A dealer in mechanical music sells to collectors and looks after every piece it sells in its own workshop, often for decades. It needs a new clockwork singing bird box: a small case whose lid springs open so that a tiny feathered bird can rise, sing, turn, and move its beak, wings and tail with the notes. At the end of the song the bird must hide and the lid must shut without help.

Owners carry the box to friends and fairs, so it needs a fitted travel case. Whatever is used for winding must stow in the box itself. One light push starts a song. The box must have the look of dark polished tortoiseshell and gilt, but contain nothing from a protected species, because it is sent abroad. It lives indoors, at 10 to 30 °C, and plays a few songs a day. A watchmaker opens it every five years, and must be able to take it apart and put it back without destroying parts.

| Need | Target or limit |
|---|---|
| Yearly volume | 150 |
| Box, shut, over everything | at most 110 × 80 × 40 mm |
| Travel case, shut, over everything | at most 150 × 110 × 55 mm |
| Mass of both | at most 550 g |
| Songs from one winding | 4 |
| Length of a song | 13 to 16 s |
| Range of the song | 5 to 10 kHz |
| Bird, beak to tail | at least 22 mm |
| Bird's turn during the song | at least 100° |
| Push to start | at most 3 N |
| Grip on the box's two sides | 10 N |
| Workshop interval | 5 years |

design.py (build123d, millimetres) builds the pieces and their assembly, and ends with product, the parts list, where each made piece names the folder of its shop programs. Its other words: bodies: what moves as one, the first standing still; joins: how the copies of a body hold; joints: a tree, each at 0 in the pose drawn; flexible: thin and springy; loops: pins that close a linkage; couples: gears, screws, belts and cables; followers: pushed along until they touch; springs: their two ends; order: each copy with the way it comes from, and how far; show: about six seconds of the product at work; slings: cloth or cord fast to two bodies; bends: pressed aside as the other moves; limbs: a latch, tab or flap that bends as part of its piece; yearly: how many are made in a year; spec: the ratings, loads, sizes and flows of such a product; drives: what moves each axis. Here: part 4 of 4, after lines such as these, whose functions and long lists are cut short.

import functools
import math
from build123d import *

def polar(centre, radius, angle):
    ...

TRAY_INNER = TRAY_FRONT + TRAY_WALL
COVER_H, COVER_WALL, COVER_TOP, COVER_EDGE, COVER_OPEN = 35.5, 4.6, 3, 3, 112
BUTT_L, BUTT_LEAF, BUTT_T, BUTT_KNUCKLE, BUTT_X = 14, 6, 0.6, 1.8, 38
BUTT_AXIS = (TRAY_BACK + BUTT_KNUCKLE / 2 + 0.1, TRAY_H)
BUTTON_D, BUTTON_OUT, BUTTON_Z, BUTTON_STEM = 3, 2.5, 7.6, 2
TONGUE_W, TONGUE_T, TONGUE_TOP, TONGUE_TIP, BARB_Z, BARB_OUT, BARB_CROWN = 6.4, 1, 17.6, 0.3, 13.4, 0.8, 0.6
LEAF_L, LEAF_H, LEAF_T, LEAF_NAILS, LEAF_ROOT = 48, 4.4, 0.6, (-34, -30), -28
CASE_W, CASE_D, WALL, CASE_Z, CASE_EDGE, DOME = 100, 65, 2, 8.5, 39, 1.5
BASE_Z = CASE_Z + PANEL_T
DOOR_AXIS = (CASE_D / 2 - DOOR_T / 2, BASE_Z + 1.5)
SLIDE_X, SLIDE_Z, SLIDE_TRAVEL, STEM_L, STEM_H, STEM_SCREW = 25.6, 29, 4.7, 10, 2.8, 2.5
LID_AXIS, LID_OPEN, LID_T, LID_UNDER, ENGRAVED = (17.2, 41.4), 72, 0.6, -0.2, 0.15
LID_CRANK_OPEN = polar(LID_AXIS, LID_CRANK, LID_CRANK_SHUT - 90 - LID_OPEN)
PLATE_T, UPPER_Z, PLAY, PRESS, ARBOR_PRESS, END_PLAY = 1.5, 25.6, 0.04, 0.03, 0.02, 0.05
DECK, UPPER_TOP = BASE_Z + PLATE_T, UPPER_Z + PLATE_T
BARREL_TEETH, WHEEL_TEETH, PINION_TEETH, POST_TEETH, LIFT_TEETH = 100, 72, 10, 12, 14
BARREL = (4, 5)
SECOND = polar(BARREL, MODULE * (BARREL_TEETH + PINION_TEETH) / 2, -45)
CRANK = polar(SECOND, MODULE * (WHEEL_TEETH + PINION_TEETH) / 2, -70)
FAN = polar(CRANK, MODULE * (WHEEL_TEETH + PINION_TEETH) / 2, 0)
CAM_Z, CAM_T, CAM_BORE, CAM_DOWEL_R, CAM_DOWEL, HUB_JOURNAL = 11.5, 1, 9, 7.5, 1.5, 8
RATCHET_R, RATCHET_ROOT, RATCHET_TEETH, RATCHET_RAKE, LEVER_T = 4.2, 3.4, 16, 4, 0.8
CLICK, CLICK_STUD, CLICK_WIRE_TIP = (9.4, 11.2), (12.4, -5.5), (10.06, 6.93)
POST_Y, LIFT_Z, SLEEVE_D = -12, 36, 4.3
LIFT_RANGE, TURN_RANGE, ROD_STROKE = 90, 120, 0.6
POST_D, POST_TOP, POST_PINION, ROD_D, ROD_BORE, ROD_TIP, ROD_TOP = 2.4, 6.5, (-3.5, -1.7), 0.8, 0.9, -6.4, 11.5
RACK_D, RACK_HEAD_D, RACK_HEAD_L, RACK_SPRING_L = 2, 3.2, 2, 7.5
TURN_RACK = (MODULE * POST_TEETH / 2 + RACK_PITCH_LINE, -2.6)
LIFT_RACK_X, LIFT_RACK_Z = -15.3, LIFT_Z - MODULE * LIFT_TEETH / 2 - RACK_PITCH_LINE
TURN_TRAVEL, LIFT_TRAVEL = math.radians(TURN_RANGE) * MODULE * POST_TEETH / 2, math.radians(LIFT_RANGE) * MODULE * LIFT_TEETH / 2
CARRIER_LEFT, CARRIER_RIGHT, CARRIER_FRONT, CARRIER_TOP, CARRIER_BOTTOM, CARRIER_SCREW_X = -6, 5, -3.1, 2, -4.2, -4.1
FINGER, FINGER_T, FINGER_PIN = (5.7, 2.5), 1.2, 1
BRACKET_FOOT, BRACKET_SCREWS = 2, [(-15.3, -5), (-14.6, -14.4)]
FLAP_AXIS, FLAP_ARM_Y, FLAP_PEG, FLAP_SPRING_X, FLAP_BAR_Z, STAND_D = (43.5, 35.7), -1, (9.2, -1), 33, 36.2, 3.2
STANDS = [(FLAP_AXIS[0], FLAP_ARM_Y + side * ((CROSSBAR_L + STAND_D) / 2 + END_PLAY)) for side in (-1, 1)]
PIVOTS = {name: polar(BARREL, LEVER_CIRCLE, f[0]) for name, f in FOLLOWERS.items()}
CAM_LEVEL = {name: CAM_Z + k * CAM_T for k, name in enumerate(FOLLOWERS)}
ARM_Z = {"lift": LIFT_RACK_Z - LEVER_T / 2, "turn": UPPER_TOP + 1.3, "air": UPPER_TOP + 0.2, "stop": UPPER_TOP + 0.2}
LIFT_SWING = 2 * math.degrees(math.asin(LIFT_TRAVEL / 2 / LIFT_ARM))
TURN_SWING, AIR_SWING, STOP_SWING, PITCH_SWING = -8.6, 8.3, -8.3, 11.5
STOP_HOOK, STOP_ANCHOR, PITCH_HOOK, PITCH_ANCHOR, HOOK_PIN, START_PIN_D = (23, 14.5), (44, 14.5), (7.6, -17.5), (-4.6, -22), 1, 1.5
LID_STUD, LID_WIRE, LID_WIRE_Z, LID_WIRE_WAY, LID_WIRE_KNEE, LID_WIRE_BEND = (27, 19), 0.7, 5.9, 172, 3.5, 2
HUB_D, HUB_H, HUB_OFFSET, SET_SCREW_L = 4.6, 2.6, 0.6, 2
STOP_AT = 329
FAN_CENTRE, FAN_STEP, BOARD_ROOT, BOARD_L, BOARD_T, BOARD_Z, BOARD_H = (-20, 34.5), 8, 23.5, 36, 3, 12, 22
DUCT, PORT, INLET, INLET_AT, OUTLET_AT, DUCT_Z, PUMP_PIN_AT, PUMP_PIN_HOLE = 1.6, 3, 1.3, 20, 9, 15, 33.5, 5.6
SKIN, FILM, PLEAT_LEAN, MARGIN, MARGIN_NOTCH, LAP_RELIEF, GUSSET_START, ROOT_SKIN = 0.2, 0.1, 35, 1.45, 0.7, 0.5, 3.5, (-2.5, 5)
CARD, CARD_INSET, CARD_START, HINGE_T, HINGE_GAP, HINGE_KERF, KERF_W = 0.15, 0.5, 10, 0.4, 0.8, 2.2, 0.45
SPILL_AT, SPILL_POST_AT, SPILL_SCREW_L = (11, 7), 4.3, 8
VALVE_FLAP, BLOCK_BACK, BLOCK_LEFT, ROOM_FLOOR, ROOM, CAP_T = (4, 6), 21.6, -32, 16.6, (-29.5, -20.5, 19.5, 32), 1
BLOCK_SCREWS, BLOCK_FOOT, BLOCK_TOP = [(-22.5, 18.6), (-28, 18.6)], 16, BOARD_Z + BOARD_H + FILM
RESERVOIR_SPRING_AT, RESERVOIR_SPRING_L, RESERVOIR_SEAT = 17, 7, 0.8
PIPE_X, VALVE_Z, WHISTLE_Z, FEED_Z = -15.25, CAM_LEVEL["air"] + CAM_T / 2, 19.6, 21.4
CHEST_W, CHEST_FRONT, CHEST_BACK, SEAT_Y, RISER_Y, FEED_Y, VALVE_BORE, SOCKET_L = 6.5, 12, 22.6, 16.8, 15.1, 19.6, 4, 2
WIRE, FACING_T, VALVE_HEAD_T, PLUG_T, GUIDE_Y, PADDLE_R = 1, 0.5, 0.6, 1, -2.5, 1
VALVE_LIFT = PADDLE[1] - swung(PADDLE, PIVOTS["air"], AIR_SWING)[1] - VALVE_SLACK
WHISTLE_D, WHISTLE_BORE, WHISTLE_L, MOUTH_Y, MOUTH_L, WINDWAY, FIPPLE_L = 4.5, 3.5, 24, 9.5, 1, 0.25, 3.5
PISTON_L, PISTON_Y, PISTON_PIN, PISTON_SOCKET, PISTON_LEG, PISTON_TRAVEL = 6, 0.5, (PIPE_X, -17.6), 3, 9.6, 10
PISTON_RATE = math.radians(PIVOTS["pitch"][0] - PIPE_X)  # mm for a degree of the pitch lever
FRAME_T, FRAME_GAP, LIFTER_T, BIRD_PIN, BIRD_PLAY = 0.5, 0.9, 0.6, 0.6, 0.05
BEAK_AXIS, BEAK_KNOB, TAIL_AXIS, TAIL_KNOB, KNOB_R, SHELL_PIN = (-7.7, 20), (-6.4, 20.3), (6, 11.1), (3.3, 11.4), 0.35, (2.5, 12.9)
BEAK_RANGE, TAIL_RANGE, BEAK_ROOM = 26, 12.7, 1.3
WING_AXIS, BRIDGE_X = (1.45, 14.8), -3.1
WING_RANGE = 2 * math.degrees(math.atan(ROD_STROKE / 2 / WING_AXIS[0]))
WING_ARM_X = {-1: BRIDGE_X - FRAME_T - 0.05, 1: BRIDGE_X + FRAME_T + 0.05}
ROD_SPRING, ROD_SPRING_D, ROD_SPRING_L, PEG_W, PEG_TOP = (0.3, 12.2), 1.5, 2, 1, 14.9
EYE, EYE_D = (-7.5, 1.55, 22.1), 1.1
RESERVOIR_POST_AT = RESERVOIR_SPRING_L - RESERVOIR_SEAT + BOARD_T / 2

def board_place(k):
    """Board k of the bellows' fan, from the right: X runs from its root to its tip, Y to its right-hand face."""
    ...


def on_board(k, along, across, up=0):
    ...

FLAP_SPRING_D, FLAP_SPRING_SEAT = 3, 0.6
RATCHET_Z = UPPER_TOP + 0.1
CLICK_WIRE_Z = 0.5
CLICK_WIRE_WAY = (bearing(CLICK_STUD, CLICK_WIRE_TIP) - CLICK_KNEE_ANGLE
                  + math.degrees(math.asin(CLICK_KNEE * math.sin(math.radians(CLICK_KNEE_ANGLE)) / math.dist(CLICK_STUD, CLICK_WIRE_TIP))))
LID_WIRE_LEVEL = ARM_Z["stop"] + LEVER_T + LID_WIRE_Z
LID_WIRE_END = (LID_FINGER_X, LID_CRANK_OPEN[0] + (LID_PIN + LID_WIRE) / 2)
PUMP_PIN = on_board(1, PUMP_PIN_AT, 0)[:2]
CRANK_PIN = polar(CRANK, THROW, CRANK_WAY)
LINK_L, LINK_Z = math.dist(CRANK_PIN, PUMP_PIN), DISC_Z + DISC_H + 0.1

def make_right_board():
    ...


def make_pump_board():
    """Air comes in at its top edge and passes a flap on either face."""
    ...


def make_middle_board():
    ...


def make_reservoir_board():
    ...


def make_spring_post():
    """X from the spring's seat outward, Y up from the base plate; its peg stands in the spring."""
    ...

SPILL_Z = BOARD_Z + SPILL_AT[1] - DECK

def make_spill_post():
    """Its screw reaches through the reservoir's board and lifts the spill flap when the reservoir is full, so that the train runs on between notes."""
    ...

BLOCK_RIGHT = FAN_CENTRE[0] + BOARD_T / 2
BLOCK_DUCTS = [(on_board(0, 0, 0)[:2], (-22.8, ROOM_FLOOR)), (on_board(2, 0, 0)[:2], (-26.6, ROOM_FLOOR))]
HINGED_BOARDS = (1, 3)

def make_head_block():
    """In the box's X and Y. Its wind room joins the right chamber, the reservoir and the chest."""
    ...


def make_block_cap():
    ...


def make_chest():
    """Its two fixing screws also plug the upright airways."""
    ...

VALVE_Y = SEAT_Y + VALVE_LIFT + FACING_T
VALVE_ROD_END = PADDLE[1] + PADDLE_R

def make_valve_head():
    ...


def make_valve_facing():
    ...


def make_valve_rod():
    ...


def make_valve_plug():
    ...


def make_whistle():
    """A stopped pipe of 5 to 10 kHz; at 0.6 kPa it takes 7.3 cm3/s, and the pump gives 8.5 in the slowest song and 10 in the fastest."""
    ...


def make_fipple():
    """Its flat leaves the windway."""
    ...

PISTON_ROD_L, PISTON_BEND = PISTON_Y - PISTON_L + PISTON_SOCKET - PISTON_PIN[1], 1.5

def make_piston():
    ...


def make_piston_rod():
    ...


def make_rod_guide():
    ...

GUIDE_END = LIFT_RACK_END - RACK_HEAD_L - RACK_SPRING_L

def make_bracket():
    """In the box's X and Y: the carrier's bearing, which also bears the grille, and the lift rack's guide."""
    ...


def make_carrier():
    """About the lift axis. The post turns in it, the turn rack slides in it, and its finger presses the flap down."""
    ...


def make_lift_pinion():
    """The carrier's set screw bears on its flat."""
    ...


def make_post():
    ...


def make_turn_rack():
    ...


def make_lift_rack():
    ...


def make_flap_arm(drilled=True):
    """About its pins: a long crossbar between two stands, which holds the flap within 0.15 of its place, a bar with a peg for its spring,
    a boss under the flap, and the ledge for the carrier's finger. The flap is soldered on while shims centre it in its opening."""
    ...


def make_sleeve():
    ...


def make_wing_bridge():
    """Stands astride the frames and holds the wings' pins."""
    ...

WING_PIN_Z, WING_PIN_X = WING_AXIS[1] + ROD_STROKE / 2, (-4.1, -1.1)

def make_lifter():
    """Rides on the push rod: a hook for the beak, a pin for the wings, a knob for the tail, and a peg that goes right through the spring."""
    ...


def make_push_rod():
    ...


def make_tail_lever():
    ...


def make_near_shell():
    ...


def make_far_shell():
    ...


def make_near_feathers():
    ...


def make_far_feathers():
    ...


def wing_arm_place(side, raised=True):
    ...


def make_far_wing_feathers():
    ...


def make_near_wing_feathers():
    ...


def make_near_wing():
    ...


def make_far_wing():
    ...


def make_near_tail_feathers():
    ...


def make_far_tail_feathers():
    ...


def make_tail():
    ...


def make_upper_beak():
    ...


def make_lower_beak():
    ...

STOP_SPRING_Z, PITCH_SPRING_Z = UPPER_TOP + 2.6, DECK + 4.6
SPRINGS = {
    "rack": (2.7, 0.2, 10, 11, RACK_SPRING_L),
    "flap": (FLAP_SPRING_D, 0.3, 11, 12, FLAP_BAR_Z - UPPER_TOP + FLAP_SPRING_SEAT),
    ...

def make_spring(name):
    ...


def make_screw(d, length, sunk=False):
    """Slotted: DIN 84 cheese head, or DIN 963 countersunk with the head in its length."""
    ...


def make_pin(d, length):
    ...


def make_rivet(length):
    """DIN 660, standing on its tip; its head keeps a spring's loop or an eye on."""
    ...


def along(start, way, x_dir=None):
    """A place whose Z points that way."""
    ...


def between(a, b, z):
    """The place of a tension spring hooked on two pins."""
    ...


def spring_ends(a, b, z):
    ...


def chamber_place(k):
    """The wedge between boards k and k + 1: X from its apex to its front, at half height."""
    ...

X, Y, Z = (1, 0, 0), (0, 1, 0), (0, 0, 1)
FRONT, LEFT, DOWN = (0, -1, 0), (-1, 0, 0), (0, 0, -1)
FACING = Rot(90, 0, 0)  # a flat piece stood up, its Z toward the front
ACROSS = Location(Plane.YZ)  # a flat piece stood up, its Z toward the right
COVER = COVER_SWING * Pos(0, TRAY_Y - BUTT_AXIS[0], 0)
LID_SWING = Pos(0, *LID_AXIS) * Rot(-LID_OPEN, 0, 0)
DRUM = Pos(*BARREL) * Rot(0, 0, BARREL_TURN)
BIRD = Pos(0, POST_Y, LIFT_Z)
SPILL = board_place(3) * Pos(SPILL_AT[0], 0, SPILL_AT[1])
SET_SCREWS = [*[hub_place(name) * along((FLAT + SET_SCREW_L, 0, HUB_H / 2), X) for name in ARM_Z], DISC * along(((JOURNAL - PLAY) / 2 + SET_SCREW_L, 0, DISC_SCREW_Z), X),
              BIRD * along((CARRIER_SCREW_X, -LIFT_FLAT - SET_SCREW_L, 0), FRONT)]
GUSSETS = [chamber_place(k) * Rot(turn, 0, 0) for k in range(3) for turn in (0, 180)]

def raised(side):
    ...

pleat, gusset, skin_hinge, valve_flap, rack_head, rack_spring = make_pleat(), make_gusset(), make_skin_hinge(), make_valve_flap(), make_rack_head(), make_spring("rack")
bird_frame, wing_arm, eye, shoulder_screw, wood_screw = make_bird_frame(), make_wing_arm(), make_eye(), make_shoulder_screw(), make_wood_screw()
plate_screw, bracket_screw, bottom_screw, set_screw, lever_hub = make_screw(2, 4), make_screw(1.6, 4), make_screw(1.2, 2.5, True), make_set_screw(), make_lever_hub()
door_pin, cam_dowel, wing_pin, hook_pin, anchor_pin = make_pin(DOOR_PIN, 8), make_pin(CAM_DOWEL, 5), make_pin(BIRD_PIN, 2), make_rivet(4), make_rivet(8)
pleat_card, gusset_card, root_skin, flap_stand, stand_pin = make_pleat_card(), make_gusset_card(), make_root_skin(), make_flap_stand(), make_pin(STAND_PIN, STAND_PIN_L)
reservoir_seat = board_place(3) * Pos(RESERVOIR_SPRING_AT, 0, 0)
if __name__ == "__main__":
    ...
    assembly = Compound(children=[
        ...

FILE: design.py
        between(PITCH_HOOK, PITCH_ANCHOR, PITCH_SPRING_Z) * make_spring("pitch"),  # Pitch spring-1

        Pos(0, 0, DECK) * make_head_block(),  # Head block-1
        along(((BLOCK_LEFT + BLOCK_RIGHT) / 2, BLOCK_BACK, (DECK + BLOCK_TOP) / 2), Y, X) * make_block_cap(),  # Block cap-1
        *[along((*at, BASE_Z), DOWN) * wood_screw for at in BLOCK_SCREWS],  # Block screw
        board_place(0) * FACING * make_right_board(),  # Right board-1
        board_place(1) * FACING * make_pump_board(),  # Pump board-1
        board_place(2) * FACING * make_middle_board(),  # Middle board-1
        board_place(3) * FACING * make_reservoir_board(),  # Reservoir board-1
        *[board_place(k) * Pos(HINGE_GAP / 2, HINGE_T / 2, BOARD_H / 2) * FACING * skin_hinge for k in HINGED_BOARDS],  # Skin hinge
        *[board_place(k) * along((x, side * BOARD_T / 2, BOARD_H / 2 + 0.8), (0, side, 0), X) * valve_flap for k, x, side in ((1, INLET_AT, 1), (1, INLET_AT, -1), (2, INLET_AT + 6, -1))],  # Valve flap
        along((*BLOCK_DUCTS[0][1], BOARD_Z + DUCT_Z + 0.6), Y, X) * valve_flap,  # Valve flap
        SPILL * along((0, BOARD_T / 2, 0.8), Y, X) * valve_flap,  # Valve flap
        *[chamber_place(k) * pleat for k in range(3)],  # Pleat
        *[chamber_place(k) * pleat_card for k in range(3)],  # Pleat card
        *[place * gusset for place in GUSSETS],  # Gusset
        *[place * gusset_card for place in GUSSETS],  # Gusset card
        *[place * Pos(0, 0, BOARD_H / 2 + FILM) * root_skin for place in GUSSETS],  # Root skin
        Pos(*PUMP_PIN, BOARD_Z + BOARD_H - PUMP_PIN_HOLE) * make_rivet(8),  # Pump pin-1
        reservoir_seat * along((0, -RESERVOIR_POST_AT, DECK - BOARD_Z), LEFT, FRONT) * make_spring_post(),  # Spring post-1
        reservoir_seat * along((0, RESERVOIR_SEAT - BOARD_T / 2, BOARD_H / 2), FRONT) * make_spring("reservoir"),  # Reservoir spring-1
        SPILL * Pos(0, -SPILL_POST_AT, -SPILL_Z) * Rot(0, 0, 90) * make_spill_post(),  # Spill post-1
        SPILL * along((0, BOARD_T / 2 - 0.1 - SPILL_SCREW_L, 0), FRONT) * make_screw(1.6, SPILL_SCREW_L),  # Spill screw-1

        Pos(PIPE_X, CHEST_FRONT, DECK) * make_chest(),  # Chest-1
        along((PIPE_X, RISER_Y, BASE_Z), DOWN) * make_screw(2, 4, True),  # Chest screw-1
        along((PIPE_X, VALVE_ROD_END, VALVE_Z), Y) * make_valve_rod(),  # Valve rod-1
        along((PIPE_X, VALVE_Y, VALVE_Z), Y) * make_valve_head(),  # Valve head-1
        along((PIPE_X, VALVE_Y, VALVE_Z), FRONT) * make_valve_facing(),  # Valve facing-1
        along((PIPE_X, VALVE_Y + VALVE_HEAD_T, VALVE_Z), Y) * make_spring("valve"),  # Valve spring-1
        along((PIPE_X, CHEST_BACK, VALVE_Z), FRONT) * make_valve_plug(),  # Valve plug-1
        along((PIPE_X, CHEST_FRONT + SOCKET_L, WHISTLE_Z), FRONT, Z) * make_whistle(),  # Whistle-1
        along((PIPE_X, MOUTH_Y + FIPPLE_L, WHISTLE_Z), FRONT, Z) * make_fipple(),  # Fipple-1
        Pos(PIPE_X, GUIDE_Y, WHISTLE_Z) * FACING * make_rod_guide(),  # Rod guide-1
        along((PIPE_X, PISTON_Y, WHISTLE_Z), FRONT) * make_piston(),  # Piston-1
        Pos(PIPE_X, PISTON_PIN[1] + PISTON_ROD_L, WHISTLE_Z) * make_piston_rod(),  # Piston rod-1

        Pos(0, 0, UPPER_TOP) * make_bracket(),  # Bracket-1
        *[Pos(*at, UPPER_TOP + BRACKET_FOOT) * bracket_screw for at in BRACKET_SCREWS],  # Bracket screw
        BIRD * make_carrier(),  # Carrier-1
        BIRD * along((CARRIER_RIGHT - FINGER_T, *FINGER), X) * make_pin(FINGER_PIN, 4),  # Finger pin-1
        BIRD * along((0, 0, 0), X, DOWN) * make_lift_pinion(),  # Lift pinion-1
        Pos(LIFT_RACK_X, POST_Y, LIFT_RACK_Z) * Rot(0, 0, 90) * make_lift_rack(),  # Lift rack-1
        BIRD * Pos(0, *TURN_RACK) * FACING * make_turn_rack(),  # Turn rack-1
        *[place * Pos(0, 0, RACK_SPRING_L) * rack_head for place in (along((LIFT_RACK_X, GUIDE_END, LIFT_RACK_Z), Y), BIRD * along((CARRIER_RIGHT, *TURN_RACK), X))],  # Rack head
        *[place * rack_spring for place in (along((LIFT_RACK_X, GUIDE_END, LIFT_RACK_Z), Y), BIRD * along((CARRIER_RIGHT, *TURN_RACK), X))],  # Rack spring
        Pos(FLAP_AXIS[0], FLAP_ARM_Y, FLAP_AXIS[1]) * make_flap_arm(),  # Flap arm-1
        *[Pos(*at, UPPER_TOP) * flap_stand for at in STANDS],  # Flap stand
        *[along((x, y + side * STAND_D / 2, FLAP_AXIS[1]), (0, -side, 0)) * stand_pin for side, (x, y) in zip((-1, 1), STANDS)],  # Stand pin
        Pos(FLAP_SPRING_X, FLAP_ARM_Y, UPPER_TOP - FLAP_SPRING_SEAT) * make_spring("flap"),  # Flap spring-1

        BIRD * make_post(),  # Post-1
        BIRD * make_sleeve(),  # Sleeve-1
        *[BIRD * Pos(0, side * (FRAME_GAP + FRAME_T) / 2, 0) * FACING * bird_frame for side in (-1, 1)],  # Bird frame
        BIRD * Pos(BRIDGE_X, 0, 0) * ACROSS * make_wing_bridge(),  # Wing bridge-1
        BIRD * FACING * make_lifter(),  # Lifter-1
        BIRD * Pos(0, 0, ROD_TIP) * make_push_rod(),  # Push rod-1
        BIRD * Pos(ROD_SPRING[0], 0, ROD_SPRING[1]) * make_spring("rod"),  # Rod spring-1
        BIRD * along((WING_PIN_X[0], 0, WING_PIN_Z), X) * make_pin(BIRD_PIN, 3),  # Lifter pin-1
        *[BIRD * along((BRIDGE_X - side * FRAME_T / 2, -side * WING_AXIS[0], WING_AXIS[1]), (side, 0, 0)) * wing_pin for side in (-1, 1)],  # Wing pin
        *[BIRD * wing_arm_place(side) * wing_arm for side in (-1, 1)],  # Wing arm
        BIRD * FACING * make_tail_lever(),  # Tail lever-1
        BIRD * along((TAIL_AXIS[0], -1.5, TAIL_AXIS[1]), Y) * make_pin(BIRD_PIN, 3),  # Tail pin-1
        BIRD * along((SHELL_PIN[0], -2, SHELL_PIN[1]), Y) * make_pin(BIRD_PIN, 4),  # Shell pin-1
        BIRD * along((BEAK_AXIS[0], -1.5, BEAK_AXIS[1]), Y) * make_pin(BIRD_PIN, 3),  # Beak pin-1
        BIRD * make_near_shell(),  # Near shell-1
        BIRD * make_far_shell(),  # Far shell-1
        BIRD * raised(-1) * make_near_wing(),  # Near wing-1
        BIRD * raised(1) * make_far_wing(),  # Far wing-1
        BIRD * make_tail(),  # Tail-1
        BIRD * make_near_feathers(),  # Near feathers-1
        BIRD * make_far_feathers(),  # Far feathers-1
        BIRD * raised(-1) * make_near_wing_feathers(),  # Near wing feathers-1
        BIRD * raised(1) * make_far_wing_feathers(),  # Far wing feathers-1
        BIRD * make_near_tail_feathers(),  # Near tail feathers-1
        BIRD * make_far_tail_feathers(),  # Far tail feathers-1
        BIRD * make_upper_beak(),  # Upper beak-1
        BIRD * make_lower_beak(),  # Lower beak-1
        *[BIRD * Pos(EYE[0], side * EYE[1], EYE[2]) * eye for side in (-1, 1)],  # Eye
    ])


def made(material, finish, *names, **more):
    return {name: {"folder": name.lower().replace(" ", "_"), "material": material, "finish": finish, **more} for name in names}


def slotted(name, d, length, start=0.0):
    pitch = {1.2: 0.25, 1.6: 0.35, 2: 0.4}[d]
    return {"bought": name, "material": "steel", "finish": "steel", "threads": [{"male": True, "d": d, "pitch": pitch, "from": [0, 0, -start], "to": [0, 0, -length]}]}


def copies(name, *numbers):
    return [f"{name}-{k}" for k in numbers]


def one(*names):
    return [name if name[-1].isdigit() else f"{name}-1" for name in names]


def joined(how, host, *names):
    return [[name, *one(host), how] for name in one(*names)]


def hinge(name, on, moves, at, axis, span=None, **more):
    return {"name": name, "type": "hinge", "on": on, "moves": moves, "at": list(at), "axis": list(axis), **({"range": span} if span else {}), **more}


def slides(name, on, moves, at, axis, span, **more):
    return {"name": name, "type": "slide", "on": on, "moves": moves, "at": list(at), "axis": list(axis), "range": span, **more}


def put(*names, way=Z, travel=30, **more):
    names = [name if name[0] == "@" else one(name)[0] for name in names]
    return {"put": names, **more} if "path" in more or "in_place" in more else {"put": names, "from": list(way), "travel": travel, **more}


def each(*names, **how):
    return [put(name, **how) for name in names]


def swung_in(group, name, angle):
    """A lever goes in with its nose swung clear of the cams."""
    return put(group, turn={"at": [*PIVOTS[name], DECK], "axis": list(Z), "angle": angle})


def tightened(k):
    return put(f"Set screw-{k}", way=way_of(SET_SCREWS[k - 1], Z))


def in_bird(x, y, z):
    return [x, POST_Y + y, LIFT_Z + z]


def on_side(point):
    return in_bird(point[0], 0, point[1])


def way_of(place, direction):
    return [round(v, 6) for v in (place * Pos(*direction)).position - place.position]


LEATHER, SHELL, GILT, PLUMAGE, BONE, SKIN_COLOUR = "#1d2247 paint", "#24140a plastic", "gold", "#14502d paint", "#e6dfc6 plastic", "#e9d3ad"
BOARD_NAMES = ["Right board", "Pump board", "Middle board", "Reservoir board"]
SKINS = [[f"Pleat-{k + 1}", *copies("Gusset", 2 * k + 1, 2 * k + 2)] for k in range(3)]
CARDS = {skin: skin.replace("-", " card-") for skins in SKINS for skin in skins}
ROOT_SKINS = copies("Root skin", *range(1, 7))
# Each skin with its card, its place, and the way into its chamber
LININGS = [*[(f"Gusset-{k}", f"Gusset card-{k}", place, DOWN) for k, place in enumerate(GUSSETS, 1)], *[(f"Pleat-{k + 1}", f"Pleat card-{k + 1}", chamber_place(k), LEFT) for k in range(3)]]
FEATHERS = {"Near feathers": "Near shell", "Far feathers": "Far shell", "Near wing feathers": "Near wing", "Far wing feathers": "Far wing",
            "Near tail feathers": "Tail", "Far tail feathers": "Tail"}
CAM_NAMES = ["Stop cam", "Air cam", "Pitch cam", "Turn cam", "Lift cam"]
COVER_IN = way_of(COVER, DOWN)
STOPPED, CATCH_TRAVEL = {"barrel": STOP_AT}, 2.2

product = {
    "name": "Singing bird box in its travel case",
    "yearly": 150,
    "pieces": {
        **made("beech", LEATHER, "Tray", "Cover"),
        **made("MDF", "MDF", "Pad board"),
        **made("fabric", "#8c0a18 fabric", "Velvet"),
        **made("fabric", "#eee4c4 fabric", "Satin"),
        **made("card", "#f2efe6 card", "Piping"),
        **made("card", "#f2efe6 card", "Pleat card", "Gusset card", flexible=True),  # each folds along its crease, with its skin
        **made("spring steel", "steel", "Catch leaf", "Click spring", "Lid spring", "Heel spring", "Flap catch", "Governor spring", flexible=True),
        **made("brass CC754S", "nickel", "Catch tongue"),
        **made("acetate", SHELL, "Case", "Rear flap", "Bottom"),
        **made("brass CC754S", GILT, "Slide", "Key"),
        **made("brass CC754S", "brass", "Flap arm"),
        **made("brass C360", GILT, "Bezel", "Lid", "Knuckle", "Button"),
        **made("brass C260", GILT, "Grille", "Grille flap", "Lid arm"),
        **made("brass C260", LEATHER, "Strike"),
        **made("brass C260", "brass", "Keeper", "Upright", "Pump link", "Spring post", "Rod guide", "Lid finger", "Turn pad",
               "Bird frame", "Wing bridge", "Lifter", "Wing arm", "Tail lever"),
        **made("brass C360", "brass", "Base plate", "Upper plate", "Pillar", "Grille pillar", "Pitch hub", "Click stud", "Flap stand", "Barrel", "Barrel cover", *CAM_NAMES,
               "Wheel", "Fan hub", "Brake cup", "Crank disc", "Chest", "Valve head", "Valve plug", "Whistle", "Fipple", "Piston", "Bracket", "Carrier", "Rack head", "Cone",
               "Lever hub", "Lid stud", "Spill post", "Pump collar", "Catch stud"),
        # Only the sleeve's stem is painted, and only after the frames are soldered in
        **made("brass C360", PLUMAGE, "Sleeve"),
        **made("alloy steel 42CrMo4", "steel", "Barrel arbor"),
        **made("steel C45", "steel", "Second pinion", "Crank pinion", "Fan pinion", "Lift pinion", "Post", "Lift rack", "Turn rack",
               "Lift arbor", "Turn arbor", "Air arbor", "Stop arbor", "Lift arm", "Turn arm", "Air arm", "Stop arm", "Pitch arm", "Pitch stud", "Governor weight"),
        **made("stainless steel 304", "steel", "Valve rod", "Piston rod", "Push rod", "Lid pin"),
        **made("spring steel", "steel", "Ratchet", "Click", "Lift follower", "Turn follower", "Air follower", "Stop follower", "Pitch lever", "Vane",
               *[f"{name.capitalize()} spring" for name in SPRINGS]),
        **made("maple", "maple", "Head block", "Block cap", *BOARD_NAMES),
        **made("leather", f"{SKIN_COLOUR} leather", "Pleat", "Gusset", "Root skin", "Skin hinge", "Valve flap", "Valve facing"),
        **made("resin", PLUMAGE, "Near shell", "Far shell", "Near wing", "Far wing", "Tail"),
        **made("resin", BONE, "Upper beak", "Lower beak"),
        **{name: {"bought": "small dyed feathers, sold loose", "material": "feather", "finish": PLUMAGE, "grams": 0.01} for name in FEATHERS},
        "Eye": {"bought": "glass bead 1.1", "material": "glass", "finish": "#d8c21e plastic", "grams": 0.002},
        "Mainspring": {"bought": "clock mainspring 6 x 0.28 x 820, with eyes", "material": "spring steel", "finish": "blackened steel", "flexible": True, "grams": 11},
        **{name: {"bought": "brass butt hinge 14 x 12", "material": "brass", "finish": "brass", "grams": 0.5} for name in ("Hinge leaf", "Hinge flap")},
        "Nail": {"bought": "brass escutcheon nail 1 x 3.2", "material": "brass", "finish": "brass"},
        "Panel pin": {"bought": "brass headless nail 1 x 3.2", "material": "brass", "finish": LEATHER},
        "Case screw": slotted("slotted countersunk screw DIN 963 M1.6x4", 1.6, 4, 0.7),
        "Grille screw": slotted("slotted countersunk screw DIN 963 M1.2x3", 1.2, 3, 0.55),
        "Bottom screw": slotted("slotted countersunk screw DIN 963 M1.2x2.5", 1.2, 2.5, 0.55),
        "Chest screw": slotted("slotted countersunk screw DIN 963 M2x4", 2, 4, 0.9),
        "Keeper screw": slotted("slotted cheese head screw DIN 84 M1.2x2, with thread locker", 1.2, 2),
        "Plate screw": slotted("slotted cheese head screw DIN 84 M2x4", 2, 4),
        "Bracket screw": slotted("slotted cheese head screw DIN 84 M1.6x4", 1.6, 4),
        **{name: slotted("slotted cheese head screw DIN 84 M1.6x3, with thread locker", 1.6, 3) for name in ("Ratchet screw", "Pitch screw")},
        "Spill screw": slotted("slotted cheese head screw DIN 84 M1.6x8, with thread locker", 1.6, SPILL_SCREW_L),
        "Shoulder screw": slotted("slotted shoulder screw DIN 923 M1.6x1, with thread locker", 1.6, 2.5),
        "Set screw": slotted("slotted set screw ISO 4766 M1.6x2, with thread locker", 1.6, SET_SCREW_L),
        "Block screw": {"bought": "WOOD 1.6x6"},
        **{name: {"bought": f"round head rivet DIN 660 {size}", "material": "brass", "finish": "brass"}
           for name, size in (("Hook pin", "1x4"), ("Anchor pin", "1x8"), ("Outer hook", "1x2, filed flush"))},
        "Pump pin": {"bought": "round head rivet DIN 660 1x8, steel", "material": "steel", "finish": "steel"},
        **{name: {"bought": f"ISO2338 {size}"} for name, size in {
            "Flap pin": "0.8x8", "Lid crank pin": "0.8x5", "Inner hook": "1x4", "Cam dowel": "1.5x5", "Start pin": "1.5x8", "Finger pin": "1x4",
            "Stand pin": "1x6", "Lifter pin": "0.6x3", "Wing pin": "0.6x2", "Tail pin": "0.6x3", "Shell pin": "0.6x4", "Beak pin": "0.6x3"}.items()},
    },
    "bodies": {
        "tray": one("Tray", "Pad board", "Velvet"),
        "box": one("Base plate", "Upper plate", "Case", "Bottom", "Key", "Bezel", "Grille", "Knuckle-3", "Knuckle-4", "Lid pin", *copies("Flap pin", 1, 2), *copies("Case screw", 1, 2, 3, 4),
                   *copies("Grille screw", 1, 2, 3, 4), *copies("Upright", 1, 2, 3, 4), *copies("Pillar", 1, 2, 3), *copies("Grille pillar", 1, 2, 3), *copies("Plate screw", 1, 2, 3, 4),
                   "Click stud", "Click spring", "Shoulder screw-1", "Pitch stud", "Pitch screw", "Brake cup", *copies("Anchor pin", 1, 2), "Head block", "Block cap", *copies("Block screw", 1, 2),
                   "Right board", "Middle board", *copies("Skin hinge", 1, 2), *copies("Valve flap", 3, 4), *CARDS, *CARDS.values(), *ROOT_SKINS, "Spring post",
                   "Chest", "Chest screw", "Valve plug", "Whistle", "Fipple", "Rod guide", "Bracket", *copies("Bracket screw", 1, 2), *copies("Flap stand", 1, 2),
                   *copies("Stand pin", 1, 2), "Spill post", "Spill screw", "Heel spring", "Flap catch", *copies("Bottom screw", 1, 2, 3, 4),
                   *[f"{name} spring" for name in ("Stop", "Pitch", "Reservoir", "Valve", "Flap", "Rack")]),
        "cover": one("Cover", "Satin", "Strike", *copies("Panel pin", 1, 2), *copies("Hinge flap", 1, 2), *copies("Nail", 7, 8, 9, 10)),
        "rear flap": one("Rear flap", "Catch stud"),
        "slide": one("Slide", "Keeper", *copies("Keeper screw", 1, 2)),
        "lid": one("Lid", "Lid arm", "Knuckle-1", "Knuckle-2", "Lid crank pin"),
        "grille flap": one("Grille flap", "Flap arm"),
        "arbor": one("Barrel arbor", "Ratchet", "Ratchet screw", "Inner hook"),
        "click": one("Click"),
        "barrel": one("Barrel", "Barrel cover", "Outer hook", "Mainspring", *CAM_NAMES, *copies("Cam dowel", 1, 2)),
        "second": one("Second pinion", "Wheel-1"),
        "crank": one("Crank pinion", "Wheel-2", "Crank disc", "Set screw-5", "Shoulder screw-2"),
        "fan": one("Fan pinion", "Fan hub", *copies("Vane", 1, 2), *copies("Governor spring", 1, 2), *copies("Governor weight", 1, 2)),
        "link": one("Pump link", "Pump collar"),
        "pump": one("Pump board", "Pump pin", *copies("Valve flap", 1, 2)),
        "reservoir": one("Reservoir board", "Valve flap-5"),
        "lift lever": one("Lift arbor", "Lift follower", "Lift arm", "Lever hub-1", "Set screw-1"),
        "turn lever": one("Turn arbor", "Turn follower", "Turn arm", "Turn pad", "Lever hub-2", "Set screw-2"),
        "air lever": one("Air arbor", "Air follower", "Air arm", "Cone", "Lever hub-3", "Set screw-3"),
        "stop lever": one("Stop arbor", "Stop follower", "Stop arm", "Lid finger", "Lid stud", "Lid spring", "Start pin", "Hook pin-1", "Lever hub-4", "Set screw-4"),
        "pitch lever": one("Pitch hub", "Pitch lever", "Pitch arm", "Hook pin-2"),
        "valve": one("Valve rod", "Valve head", "Valve facing"),
        "piston": one("Piston", "Piston rod"),
        "lift rack": one("Lift rack", "Rack head-1"),
        "carrier": one("Carrier", "Lift pinion", "Set screw-6", "Finger pin", "Rack spring-2"),
        "turn rack": one("Turn rack", "Rack head-2"),
        "bird": one("Post", "Sleeve", *copies("Bird frame", 1, 2), "Wing bridge", *copies("Wing pin", 1, 2), "Tail pin", "Shell pin", "Beak pin",
                    "Rod spring", "Near shell", "Far shell", "Near feathers", "Far feathers", "Upper beak", *copies("Eye", 1, 2)),
        "push rod": one("Push rod", "Lifter", "Lifter pin"),
        "near wing": one("Wing arm-1", "Near wing", "Near wing feathers"),
        "far wing": one("Wing arm-2", "Far wing", "Far wing feathers"),
        "tail": one("Tail lever", "Tail", "Near tail feathers", "Far tail feathers"),
        "beak": one("Lower beak"),
    },
    # In the movement and the bird, glue is shellac, which spirit undoes; the skins are put on with fish glue, and the lid's hinge is silver soldered
    "joins": [
        *joined("glue", "Tray", "Pad board", "Piping-1", "Piping-2"), *joined("glue", "Pad board", "Velvet"), *joined("glue", "Cover", "Satin", "Strike"),
        *joined("solder", "Catch tongue", "Button", "Catch leaf"), *joined("rests", "Bottom", "Key"),
        *joined("glue", "Case", "Bezel", "Flap pin-1", "Flap pin-2", "Heel spring", "Flap catch"), *joined("glue", "Rear flap", "Catch stud"),
        *joined("solder", "Grille", "Knuckle-3", "Knuckle-4"), *joined("glue", "Knuckle-3", "Lid pin"),
        *joined("solder", "Lid arm", "Lid", "Knuckle-1", "Knuckle-2", "Lid crank pin"), *joined("solder", "Lid", "Knuckle-1", "Knuckle-2"), *joined("solder", "Flap arm", "Grille flap"),

        *joined("solder", "Base plate", *copies("Upright", 1, 2, 3, 4), "Spring post", "Anchor pin-2"), *joined("press", "Base plate", *copies("Pillar", 1, 2, 3), "Pitch stud", "Spill post"),
        *joined("press", "Upper plate", *copies("Grille pillar", 1, 2, 3), "Click stud", *copies("Flap stand", 1, 2), "Brake cup"), *joined("solder", "Upper plate", "Anchor pin-1"),
        *joined("solder", "Click stud", "Click spring"), *joined("solder", "Lid stud", "Lid spring"), *[[f"Stand pin-{k}", f"Flap stand-{k}", "glue"] for k in (1, 2)],
        *joined("press", "Barrel", "Barrel cover", *CAM_NAMES), *[join for name in CAM_NAMES for join in joined("press", name, "Cam dowel-1", "Cam dowel-2")],
        *joined("solder", "Barrel", "Outer hook"), *joined("solder", "Barrel arbor", "Inner hook"),
        *joined("press", "Second pinion", "Wheel-1"), *joined("press", "Crank pinion", "Wheel-2"),
        *joined("press", "Fan pinion", "Fan hub"), *joined("solder", "Fan hub", "Vane-1", "Vane-2", "Governor spring-1", "Governor spring-2"),
        *[[f"Governor weight-{k}", f"Governor spring-{k}", "solder"] for k in (1, 2)], *joined("solder", "Pump link", "Pump collar"),
        *[[f"{name.capitalize()} follower-1", f"{name.capitalize()} arbor-1", "solder"] for name in ARM_Z],
        *[[f"Lever hub-{k}", f"{name.capitalize()} arm-1", "solder"] for k, name in enumerate(ARM_Z, 1)],
        *joined("solder", "Turn arm", "Turn pad"), *joined("solder", "Air arm", "Cone"), *joined("solder", "Stop arm", "Lid finger", "Lid stud", "Start pin", "Hook pin-1"),
        *joined("solder", "Pitch hub", "Pitch lever", "Pitch arm"), *joined("solder", "Hook pin-2", "Pitch lever", "Pitch arm"),
        *joined("glue", "Head block", "Block cap", "Right board", "Middle board", "Skin hinge-1", "Skin hinge-2", "Valve flap-4", "Chest"),
        *joined("glue", "Pump board", "Skin hinge-1", "Valve flap-1", "Valve flap-2", "Pump pin"),
        *[join for k, skins in enumerate(SKINS) for side in BOARD_NAMES[k:k + 2] for join in joined("glue", side, *skins)],
        *[join for pleat_, *gussets in SKINS for join in joined("glue", pleat_, *gussets)], *[[card, skin, "glue"] for skin, card in CARDS.items()],
        *joined("glue", "Head block", *ROOT_SKINS), *[[skin, f"Gusset-{k}", "glue"] for k, skin in enumerate(ROOT_SKINS, 1)],
        *joined("glue", "Middle board", "Valve flap-3"), *joined("glue", "Reservoir board", "Skin hinge-2", "Valve flap-5"),
        *joined("solder", "Chest", "Whistle"), *joined("press", "Chest", "Valve plug"), *joined("press", "Whistle", "Fipple"), *joined("solder", "Whistle", "Rod guide"),
        *joined("solder", "Valve head", "Valve rod"), *joined("glue", "Valve head", "Valve facing"), *joined("solder", "Piston", "Piston rod"),
        *joined("solder", "Carrier", "Finger pin"), *joined("solder", "Lift rack", "Rack head-1"), *joined("solder", "Turn rack", "Rack head-2"),
        *joined("glue", "Post", "Sleeve"), *joined("solder", "Sleeve", "Bird frame-1", "Bird frame-2"), *joined("solder", "Bird frame-1", "Wing bridge", "Shell pin"),
        *joined("glue", "Bird frame-1", "Tail pin"), *joined("glue", "Far shell", "Beak pin"),
        *joined("solder", "Wing bridge", "Wing pin-1", "Wing pin-2"), *joined("solder", "Lifter", "Push rod", "Lifter pin"),
        *joined("glue", "Sleeve", "Near shell", "Far shell"), *joined("glue", "Near shell", "Far shell", "Eye-1"), *joined("glue", "Far shell", "Eye-2", "Upper beak"),
        *joined("glue", "Wing arm-1", "Near wing"), *joined("glue", "Wing arm-2", "Far wing"), *joined("glue", "Tail lever", "Tail"),
        *[[*one(coat, under), "glue"] for coat, under in FEATHERS.items()],
    ],
    "joints": [
        hinge("cover", "tray", "cover", (BUTT_X, *BUTT_AXIS), X, [0, COVER_OPEN], after={**STOPPED, "catch": CATCH_TRAVEL}, holds_by="hand"),
        slides("lift out", "tray", "box", (0, 0, CASE_Z), Z, [0, 20], lifts_off=True, comes_out=True),
        hinge("rear flap", "box", "rear flap", (0, *DOOR_AXIS), LEFT, [0, 90], after={"lift out": 20}, holds_by=["Heel spring-1", "Rear flap-1"]),
        hinge("barrel", "box", "barrel", (*BARREL, DECK), DOWN),
        hinge("winding", "box", "arbor", (*BARREL, UPPER_Z), DOWN),
        hinge("click", "box", "click", (*CLICK, RATCHET_Z), Z, [-1, 10]),
        hinge("second wheel", "box", "second", (*SECOND, DECK), Z),
        hinge("crank", "box", "crank", (*CRANK, DECK), Z),
        hinge("fan", "box", "fan", (*FAN, DECK), Z),
        hinge("bellows", "box", "pump", on_board(1, HINGE_GAP / 2, 0, BOARD_H / 2), Z, [-3.5, 3.5], flexes="Skin hinge-1"),
        hinge("link", "pump", "link", (*PUMP_PIN, LINK_Z), Z, [-10, 10]),
        hinge("reservoir", "box", "reservoir", on_board(3, HINGE_GAP / 2, 0, BOARD_H / 2), DOWN, [-7, 2], flexes="Skin hinge-2", holds_by="load"),
        hinge("lift lever", "box", "lift lever", (*PIVOTS["lift"], UPPER_Z), Z, [-0.5, LIFT_SWING + 0.5]),
        hinge("turn lever", "box", "turn lever", (*PIVOTS["turn"], UPPER_Z), Z, [TURN_SWING - 0.3, 0.3]),
        hinge("air lever", "box", "air lever", (*PIVOTS["air"], UPPER_Z), Z, [-0.3, AIR_SWING]),
        hinge("stop lever", "box", "stop lever", (*PIVOTS["stop"], UPPER_Z), Z, [STOP_SWING, 0.1]),
        hinge("pitch lever", "box", "pitch lever", (*PIVOTS["pitch"], CAM_LEVEL["pitch"] + CAM_T / 2), Z, [-PITCH_SWING - 0.5, PITCH_SWING + 0.5]),
        slides("start slide", "box", "slide", (SLIDE_X, -CASE_D / 2 + WALL / 2, SLIDE_Z), X, [-SLIDE_TRAVEL - 0.05, 0.05]),
        hinge("lid", "box", "lid", (0, *LID_AXIS), X, [-0.9, LID_OPEN + 0.5]),
        slides("valve", "box", "valve", (PIPE_X, CHEST_FRONT, VALVE_Z), Y, [-VALVE_LIFT, 0.1]),
        slides("piston", "box", "piston", (PIPE_X, PISTON_Y, WHISTLE_Z), Y, [-PISTON_TRAVEL / 2, PISTON_TRAVEL / 2]),
        slides("lift rack", "box", "lift rack", (LIFT_RACK_X, GUIDE_END, LIFT_RACK_Z), FRONT, [-0.1, LIFT_TRAVEL + 0.1]),
        hinge("bird lift", "box", "carrier", (CARRIER_LEFT, POST_Y, LIFT_Z), LEFT, [-1, LIFT_RANGE + 1]),
        hinge("grille flap", "box", "grille flap", (FLAP_AXIS[0], FLAP_ARM_Y, FLAP_AXIS[1]), FRONT, [0, 14]),
        slides("turn rack", "carrier", "turn rack", in_bird(0, *TURN_RACK), LEFT, [-0.1, TURN_TRAVEL + 0.2]),
        hinge("bird turn", "carrier", "bird", in_bird(0, 0, 0), Z, [-2, TURN_RANGE + 5]),
        slides("push rod", "bird", "push rod", in_bird(0, 0, 0), Z, [-ROD_STROKE, 0.03]),
        hinge("beak", "bird", "beak", on_side(BEAK_AXIS), Y, [-2, BEAK_RANGE + 2]),
        hinge("near wing", "bird", "near wing", in_bird(WING_ARM_X[-1], *WING_AXIS), LEFT, [-WING_RANGE - 1, 2]),
        hinge("far wing", "bird", "far wing", in_bird(WING_ARM_X[1], -WING_AXIS[0], WING_AXIS[1]), X, [-WING_RANGE - 1, 2]),
        hinge("tail", "bird", "tail", on_side(TAIL_AXIS), FRONT, [-1, TAIL_RANGE + 1]),
    ],
    "limbs": [{"name": "catch", "of": "Catch leaf-1", "box": [[LEAF_ROOT, -LEAF_H, -1], [TONGUE_W, LEAF_H, 1]], "at": [LEAF_ROOT, TRAY_INNER + LEAF_T / 2, BUTTON_Z], "axis": list(Z),
               "range": [0, CATCH_TRAVEL], "with": one("Catch tongue", "Button")}],
    "couples": [
        {"follows": "second wheel", "drive": "barrel", "ratio": BARREL_TEETH / PINION_TEETH, "between": one("Second pinion", "Barrel")},
        {"follows": "crank", "drive": "second wheel", "ratio": -WHEEL_TEETH / PINION_TEETH, "between": one("Crank pinion", "Wheel-1")},
        {"follows": "fan", "drive": "crank", "ratio": -WHEEL_TEETH / PINION_TEETH, "between": one("Fan pinion", "Wheel-2")},
        {"follows": "bird lift", "drive": "lift rack", "ratio": LIFT_RANGE / LIFT_TRAVEL, "between": one("Lift pinion", "Lift rack")},
        {"follows": "bird turn", "drive": "turn rack", "ratio": TURN_RANGE / TURN_TRAVEL, "between": one("Post", "Turn rack")},
        {"follows": "piston", "drive": "pitch lever", "ratio": -PISTON_RATE, "between": one("Piston rod", "Pitch arm")},
        {"follows": "beak", "drive": "push rod", "ratio": -BEAK_RANGE / ROD_STROKE, "between": one("Lower beak", "Lifter")},
        {"follows": "tail", "drive": "push rod", "ratio": -TAIL_RANGE / ROD_STROKE, "between": one("Tail lever", "Lifter")},
        {"follows": "near wing", "drive": "push rod", "ratio": WING_RANGE / ROD_STROKE, "between": one("Wing arm-1", "Lifter pin")},
        {"follows": "far wing", "drive": "push rod", "ratio": WING_RANGE / ROD_STROKE, "between": one("Wing arm-2", "Lifter pin")},
    ],
    "followers": [{"joint": joint, "between": one(*pair), "toward": toward} for joint, pair, toward in [
        ("click", ("Click", "Ratchet"), -1), ("lift lever", ("Lift follower", "Lift cam"), -1), ("turn lever", ("Turn follower", "Turn cam"), 1),
        ("air lever", ("Air follower", "Air cam"), 1), ("stop lever", ("Stop follower", "Stop cam"), -1), ("pitch lever", ("Pitch lever", "Pitch cam"), -1),
        ("valve", ("Valve rod", "Air follower"), -1), ("lift rack", ("Rack head-1", "Lift arm"), -1), ("grille flap", ("Flap arm", "Finger pin"), -1),
        ("turn rack", ("Rack head-2", "Turn pad"), -1), ("push rod", ("Push rod", "Cone"), -1), ("lid", ("Lid crank pin", "Lid finger"), -1),
        # The slide has no spring: a hand pushes it against the start pin to begin the song, and the falling lever pushes it back
        ("start slide", ("Keeper", "Start pin"), 1)]],
    "loops": [{"between": ["link", "crank"], "at": [*CRANK_PIN, LINK_Z + LEVER_T / 2], "axis": list(Z)}],
    "bends": [one("Heel spring", "Rear flap"), one("Flap catch", "Catch stud"), one("Valve flap-5", "Spill screw"),
              *[one(CARDS[skin], BOARD_NAMES[k]) for skins, k in zip(SKINS, (1, 1, 3)) for skin in skins]],
    "slings": [[copy, "box", body] for skins, body in zip(SKINS, ("pump", "pump", "reservoir")) for copy in skins],
    "springs": [{"copy": copy, "from": [a, list(start)], "to": [b, list(end)]} for copy, a, b, (start, end) in [
        ("Click spring-1", "box", "click", [(*at, UPPER_TOP + CLICK_WIRE_Z) for at in (CLICK_STUD, CLICK_WIRE_TIP)]),
        ("Lid spring-1", "stop lever", "lid", [(*LID_STUD, LID_WIRE_LEVEL), (*LID_WIRE_END, LID_CRANK_OPEN[1])]),
        ("Stop spring-1", "stop lever", "box", spring_ends(STOP_HOOK, STOP_ANCHOR, STOP_SPRING_Z)),
        ("Pitch spring-1", "pitch lever", "box", spring_ends(PITCH_HOOK, PITCH_ANCHOR, PITCH_SPRING_Z)),
        ("Rack spring-1", "box", "lift rack", [(LIFT_RACK_X, GUIDE_END + k * RACK_SPRING_L, LIFT_RACK_Z) for k in (0, 1)]),
        ("Rack spring-2", "carrier", "turn rack", [in_bird(CARRIER_RIGHT + k * RACK_SPRING_L, *TURN_RACK) for k in (0, 1)]),
        ("Flap spring-1", "box", "grille flap", [(FLAP_SPRING_X, FLAP_ARM_Y, z) for z in (UPPER_TOP - FLAP_SPRING_SEAT, FLAP_BAR_Z)]),
        ("Reservoir spring-1", "reservoir", "box", [on_board(3, RESERVOIR_SPRING_AT, y, BOARD_H / 2) for y in (RESERVOIR_SEAT - BOARD_T / 2, -RESERVOIR_POST_AT)]),
        ("Valve spring-1", "valve", "box", [(PIPE_X, y, VALVE_Z) for y in (VALVE_Y + VALVE_HEAD_T, CHEST_BACK - PLUG_T)]),
        ("Rod spring-1", "push rod", "bird", [in_bird(ROD_SPRING[0], 0, ROD_SPRING[1] + k * ROD_SPRING_L) for k in (0, 1)])]],
    # The only motor is the going barrel, whose spring pulls against the arbor that the click holds. It gives 0.16 N m full wound and
    # 0.017 less with each turn; the governor holds the four songs between 13 and 16 seconds. There are no supply rails, cables or sensors
    "drives": [{"joint": "barrel", "by": one("Barrel arbor", "Barrel"), "rated": 0.12, "peak": 0.16, "speed": 24}],
    "order": [
        put("Tray"),
        {"group": "catch", "steps": [put("Catch tongue"), put("Catch leaf", way=Y), put("Button", way=FRONT)]},
        put("@catch", way=Y), put("Nail-1", "Nail-2", way=Y), put("Pad board"), put("Velvet"), put("Piping-1", "Piping-2"),
        {"group": "cover", "steps": [put("Cover"), *each("Satin", "Strike", way=COVER_IN, travel=40), put("Panel pin-1", "Panel pin-2", way=COVER_IN),
                                     *[put(f"Hinge leaf-{k}", f"Hinge flap-{k}", way=way_of(COVER, Y)) for k in (1, 2)], put(*copies("Nail", 7, 8, 9, 10), way=way_of(COVER, Y), travel=3.3)]},
        put("@cover", way=Y), put(*copies("Nail", 3, 4, 5, 6), way=Y, travel=3.3),

        {"group": "barrel", "steps": [put("Barrel"), put("Outer hook", path=[[5 * v for v in way_of(DRUM, LEFT)], [0, 0, 30]]),
                                      {"group": "arbor", "steps": [put("Barrel arbor"), put("Inner hook", way=way_of(DRUM, X))]}, put("@arbor"),
                                      put("Mainspring", in_place="wound"), put("Barrel cover"),
                                      {"group": "cams", "steps": [put(CAM_NAMES[0]), put("Cam dowel-1", "Cam dowel-2", way=DOWN), *each(*CAM_NAMES[1:], way=DOWN)]}, put("@cams", way=DOWN)]},
        *[{"group": name, "steps": [put(f"{name.capitalize()} arbor"), put(f"{name.capitalize()} follower", way=DOWN)]} for name in ARM_Z],
        {"group": "pitch", "steps": [put("Pitch hub"), put("Pitch lever", way=DOWN), put("Pitch arm"), put("Hook pin-2")]},
        {"group": "second", "steps": [put("Second pinion"), put("Wheel-1")]},
        {"group": "crank", "steps": [put("Crank pinion"), put("Wheel-2", way=DOWN)]},
        {"group": "governor", "steps": [put("Fan hub"), put("Vane-1", "Vane-2"), *each("Governor spring-1", "Governor weight-1", way=Y), *each("Governor spring-2", "Governor weight-2", way=FRONT)]},
        {"group": "fan", "steps": [put("Fan pinion"), put("@governor")]},
        {"group": "link", "steps": [put("Pump link"), put("Pump collar", way=DOWN)]},
        {"group": "piston", "steps": [put("Piston"), put("Piston rod", way=FRONT)]},
        {"group": "valve", "steps": [put("Valve rod"), put("Valve head", way=Y), put("Valve facing", way=FRONT)]},
        {"group": "chest", "steps": [put("Chest"), {"group": "whistle", "steps": [put("Whistle"), put("Fipple", way=Y), put("Rod guide", way=FRONT)]}, put("@whistle", way=FRONT),
                                     *each("@valve", "Valve spring", "Valve plug", way=Y), put("@piston", way=FRONT)]},
        {"group": "pump", "steps": [put("Pump board"), put("Valve flap-1", way=X), put("Valve flap-2", way=LEFT), put("Skin hinge-1")]},
        *[{"group": skin.lower(), "steps": [put(skin), put(card, way=way_of(place, way))]} for skin, card, place, way in LININGS],
        {"group": "bellows", "steps": [put("Head block"), *each("Valve flap-4", "Block cap", way=Y), *each("Right board", "@pump", "Middle board", travel=40), put("Valve flap-3", way=LEFT),
                                       {"group": "reservoir", "steps": [put("Reservoir board"), put("Valve flap-5", way=X), put("Skin hinge-2")]}, put("@reservoir", travel=40),
                                       *[put(f"@{skin.lower()}", way=[-v for v in way_of(place, way)]) for skin, _, place, way in LININGS],
                                       *each(*ROOT_SKINS[::2]), *each(*ROOT_SKINS[1::2], way=DOWN)]},
        {"group": "upper plate", "steps": [put("Upper plate"), put("Anchor pin-1"), put(*copies("Grille pillar", 1, 2, 3), *copies("Flap stand", 1, 2)), put("Brake cup", way=DOWN),
                                           {"group": "click spring", "steps": [put("Click stud"), put("Click spring", way=(*polar((0, 0), 1, CLICK_WIRE_WAY), 0))]}, put("@click spring")]},
        {"group": "lid spring", "steps": [put("Lid stud"), put("Lid spring", way=(*polar((0, 0), 1, LID_WIRE_WAY), 0))]},
        {"group": "lift arm", "steps": [put("Lift arm"), put("Lever hub-1", way=DOWN)]},
        {"group": "turn arm", "steps": [put("Turn arm"), put("Turn pad", "Lever hub-2")]},
        {"group": "air arm", "steps": [put("Air arm"), put("Cone", "Lever hub-3")]},
        {"group": "stop arm", "steps": [put("Stop arm"), put("Start pin", "Hook pin-1", "Lid finger", "Lever hub-4")]},
        *[{"group": f"{name} rack", "steps": [put(f"{name.capitalize()} rack"), put(f"Rack head-{k}", way=way), put(f"Rack spring-{k}", way=[-v for v in way])]} for name, k, way in (("lift", 1, Y), ("turn", 2, X))],
        {"group": "carrier", "steps": [put("Carrier"), put("Finger pin", way=X), put("@turn rack", way=X), put("Post", way=DOWN)]},
        {"group": "grille", "steps": [put("Grille"), put("Knuckle-3", "Knuckle-4")]},
        {"group": "lid", "steps": [put("Lid arm"), put("Lid crank pin", way=LEFT), put("Knuckle-1", way=LEFT), put("Knuckle-2", way=X), put("Lid", way=way_of(LID_SWING, FRONT))]},
        {"group": "wing arms", "steps": [put("Lifter pin"), put("Wing arm-1", way=LEFT), put("Wing arm-2", way=X)]},
        {"group": "lifter", "steps": [put("Lifter"), put("Push rod", way=DOWN), put("@wing arms", way=Y), put("Rod spring")]},
        {"group": "bird", "steps": [put("@lifter"), put("Bird frame-1", way=FRONT), put("Bird frame-2", way=Y), put("Shell pin", way=Y), put("Sleeve", way=DOWN),
                                    put("Tail lever", way=X), put("Tail pin", way=Y), put("Wing bridge"), put("Wing pin-1", way=LEFT), put("Wing pin-2", way=X),
                                    put("Far shell", way=Y), *each("Beak pin", "Lower beak", "Upper beak", "Near shell", "Near feathers", "Eye-1", way=FRONT), *each("Far feathers", "Eye-2", way=Y),
                                    put("Near wing", way=way_of(wing_arm_place(-1), X)), put("Far wing", way=way_of(wing_arm_place(1), X)), put("Tail", way=X),
                                    *each("Near wing feathers", "Near tail feathers", way=FRONT), *each("Far wing feathers", "Far tail feathers", way=Y)]},
        {"group": "case", "steps": [put("Case"), put("Slide", way=FRONT), put("Keeper", way=Y, travel=10), put("Keeper screw-1", "Keeper screw-2", way=Y, travel=10)]},
        {"group": "rear flap", "steps": [put("Rear flap"), put("Catch stud", way=FRONT)]},
        {"group": "box", "steps": [
            put("Base plate"), put(*copies("Upright", 1, 2, 3, 4), "Spring post", "Anchor pin-2"), put(*copies("Pillar", 1, 2, 3), "Pitch stud", "Spill post"),
            put("@pitch"), put("Pitch screw"), put("Pitch spring", path=[[1, -3, 0], [0, 0, 30]]), put("@barrel", turn={"at": [*BARREL, DECK], "axis": list(Z), "angle": 14}),
            swung_in("@lift", "lift", 45), swung_in("@turn", "turn", -29), swung_in("@air", "air", -29), swung_in("@stop", "stop", 23),
            put("@crank"), put("@second"), put("@fan"), put("@chest"), put("Chest screw", way=DOWN),
            put("@upper plate"), put(*copies("Plate screw", 1, 2, 3, 4)), *each("Ratchet", "Ratchet screw", "Click", "Shoulder screw-1"),
            put("@stop arm"), tightened(4), put("Stop spring", path=[[0, -3.5, 0], [0, 0, 30]]), put("@turn arm"), tightened(2), put("@lid spring"), put("@air arm"), tightened(3),
            put("Crank disc"), tightened(5), put("Bracket"), put("Bracket screw-1", "Bracket screw-2"), put("@lift rack", way=Y), put("@lift arm"), tightened(1),
            *each("Flap spring", "Flap arm"), put("Stand pin-1", way=FRONT), put("Stand pin-2", way=Y), put("@carrier", path=[[0, -2, 0], [0, 0, 30]]), put("Lift pinion", way=LEFT), tightened(6),
            put("@bellows"), put("Block screw-1", "Block screw-2", way=DOWN), put("Spill screw", way=way_of(SPILL, FRONT)),
            *each("Reservoir spring", "@link", "Pump pin", "Shoulder screw-2", "@grille", "Grille flap"), put(*copies("Grille screw", 1, 2, 3, 4)), put("@bird"),
            put("Bottom", way=DOWN), put(*copies("Bottom screw", 1, 2, 3, 4), way=DOWN),
            put("@case", travel=55), put("Case screw-1", "Case screw-2", way=LEFT), put("Case screw-3", "Case screw-4", way=X),
            put("Key", "Heel spring", "Flap catch", way=Y), put("@rear flap", way=Y), put("Flap pin-1", way=LEFT), put("Flap pin-2", way=X),
            put("Bezel"), put("@lid", turn={"at": [0, *LID_AXIS], "axis": list(X), "angle": 25}), put("Lid pin", way=X)]},
        put("@box", travel=60),
    ],
    "show": [{"move": {"barrel": angle}, "seconds": seconds, "steady": True} for angle, seconds in ((284, 4.5), (STOP_AT, 1.3), (STOP_AT, 0.3), (341, 0.5), (353, 1.7), (360, 0.3))],
    "spec": {"grams": 430, "flows": [{"of": "air", "bar": 0.01, "in": [BLOCK_RIGHT - 1, FEED_Y, FEED_Z], "out": [PIPE_X, CHEST_FRONT + SOCKET_L - 0.5, WHISTLE_Z],
                                      "open": {"valve": 0}, "shut": {"valve": -VALVE_LIFT}, "bore": 1}]},
}
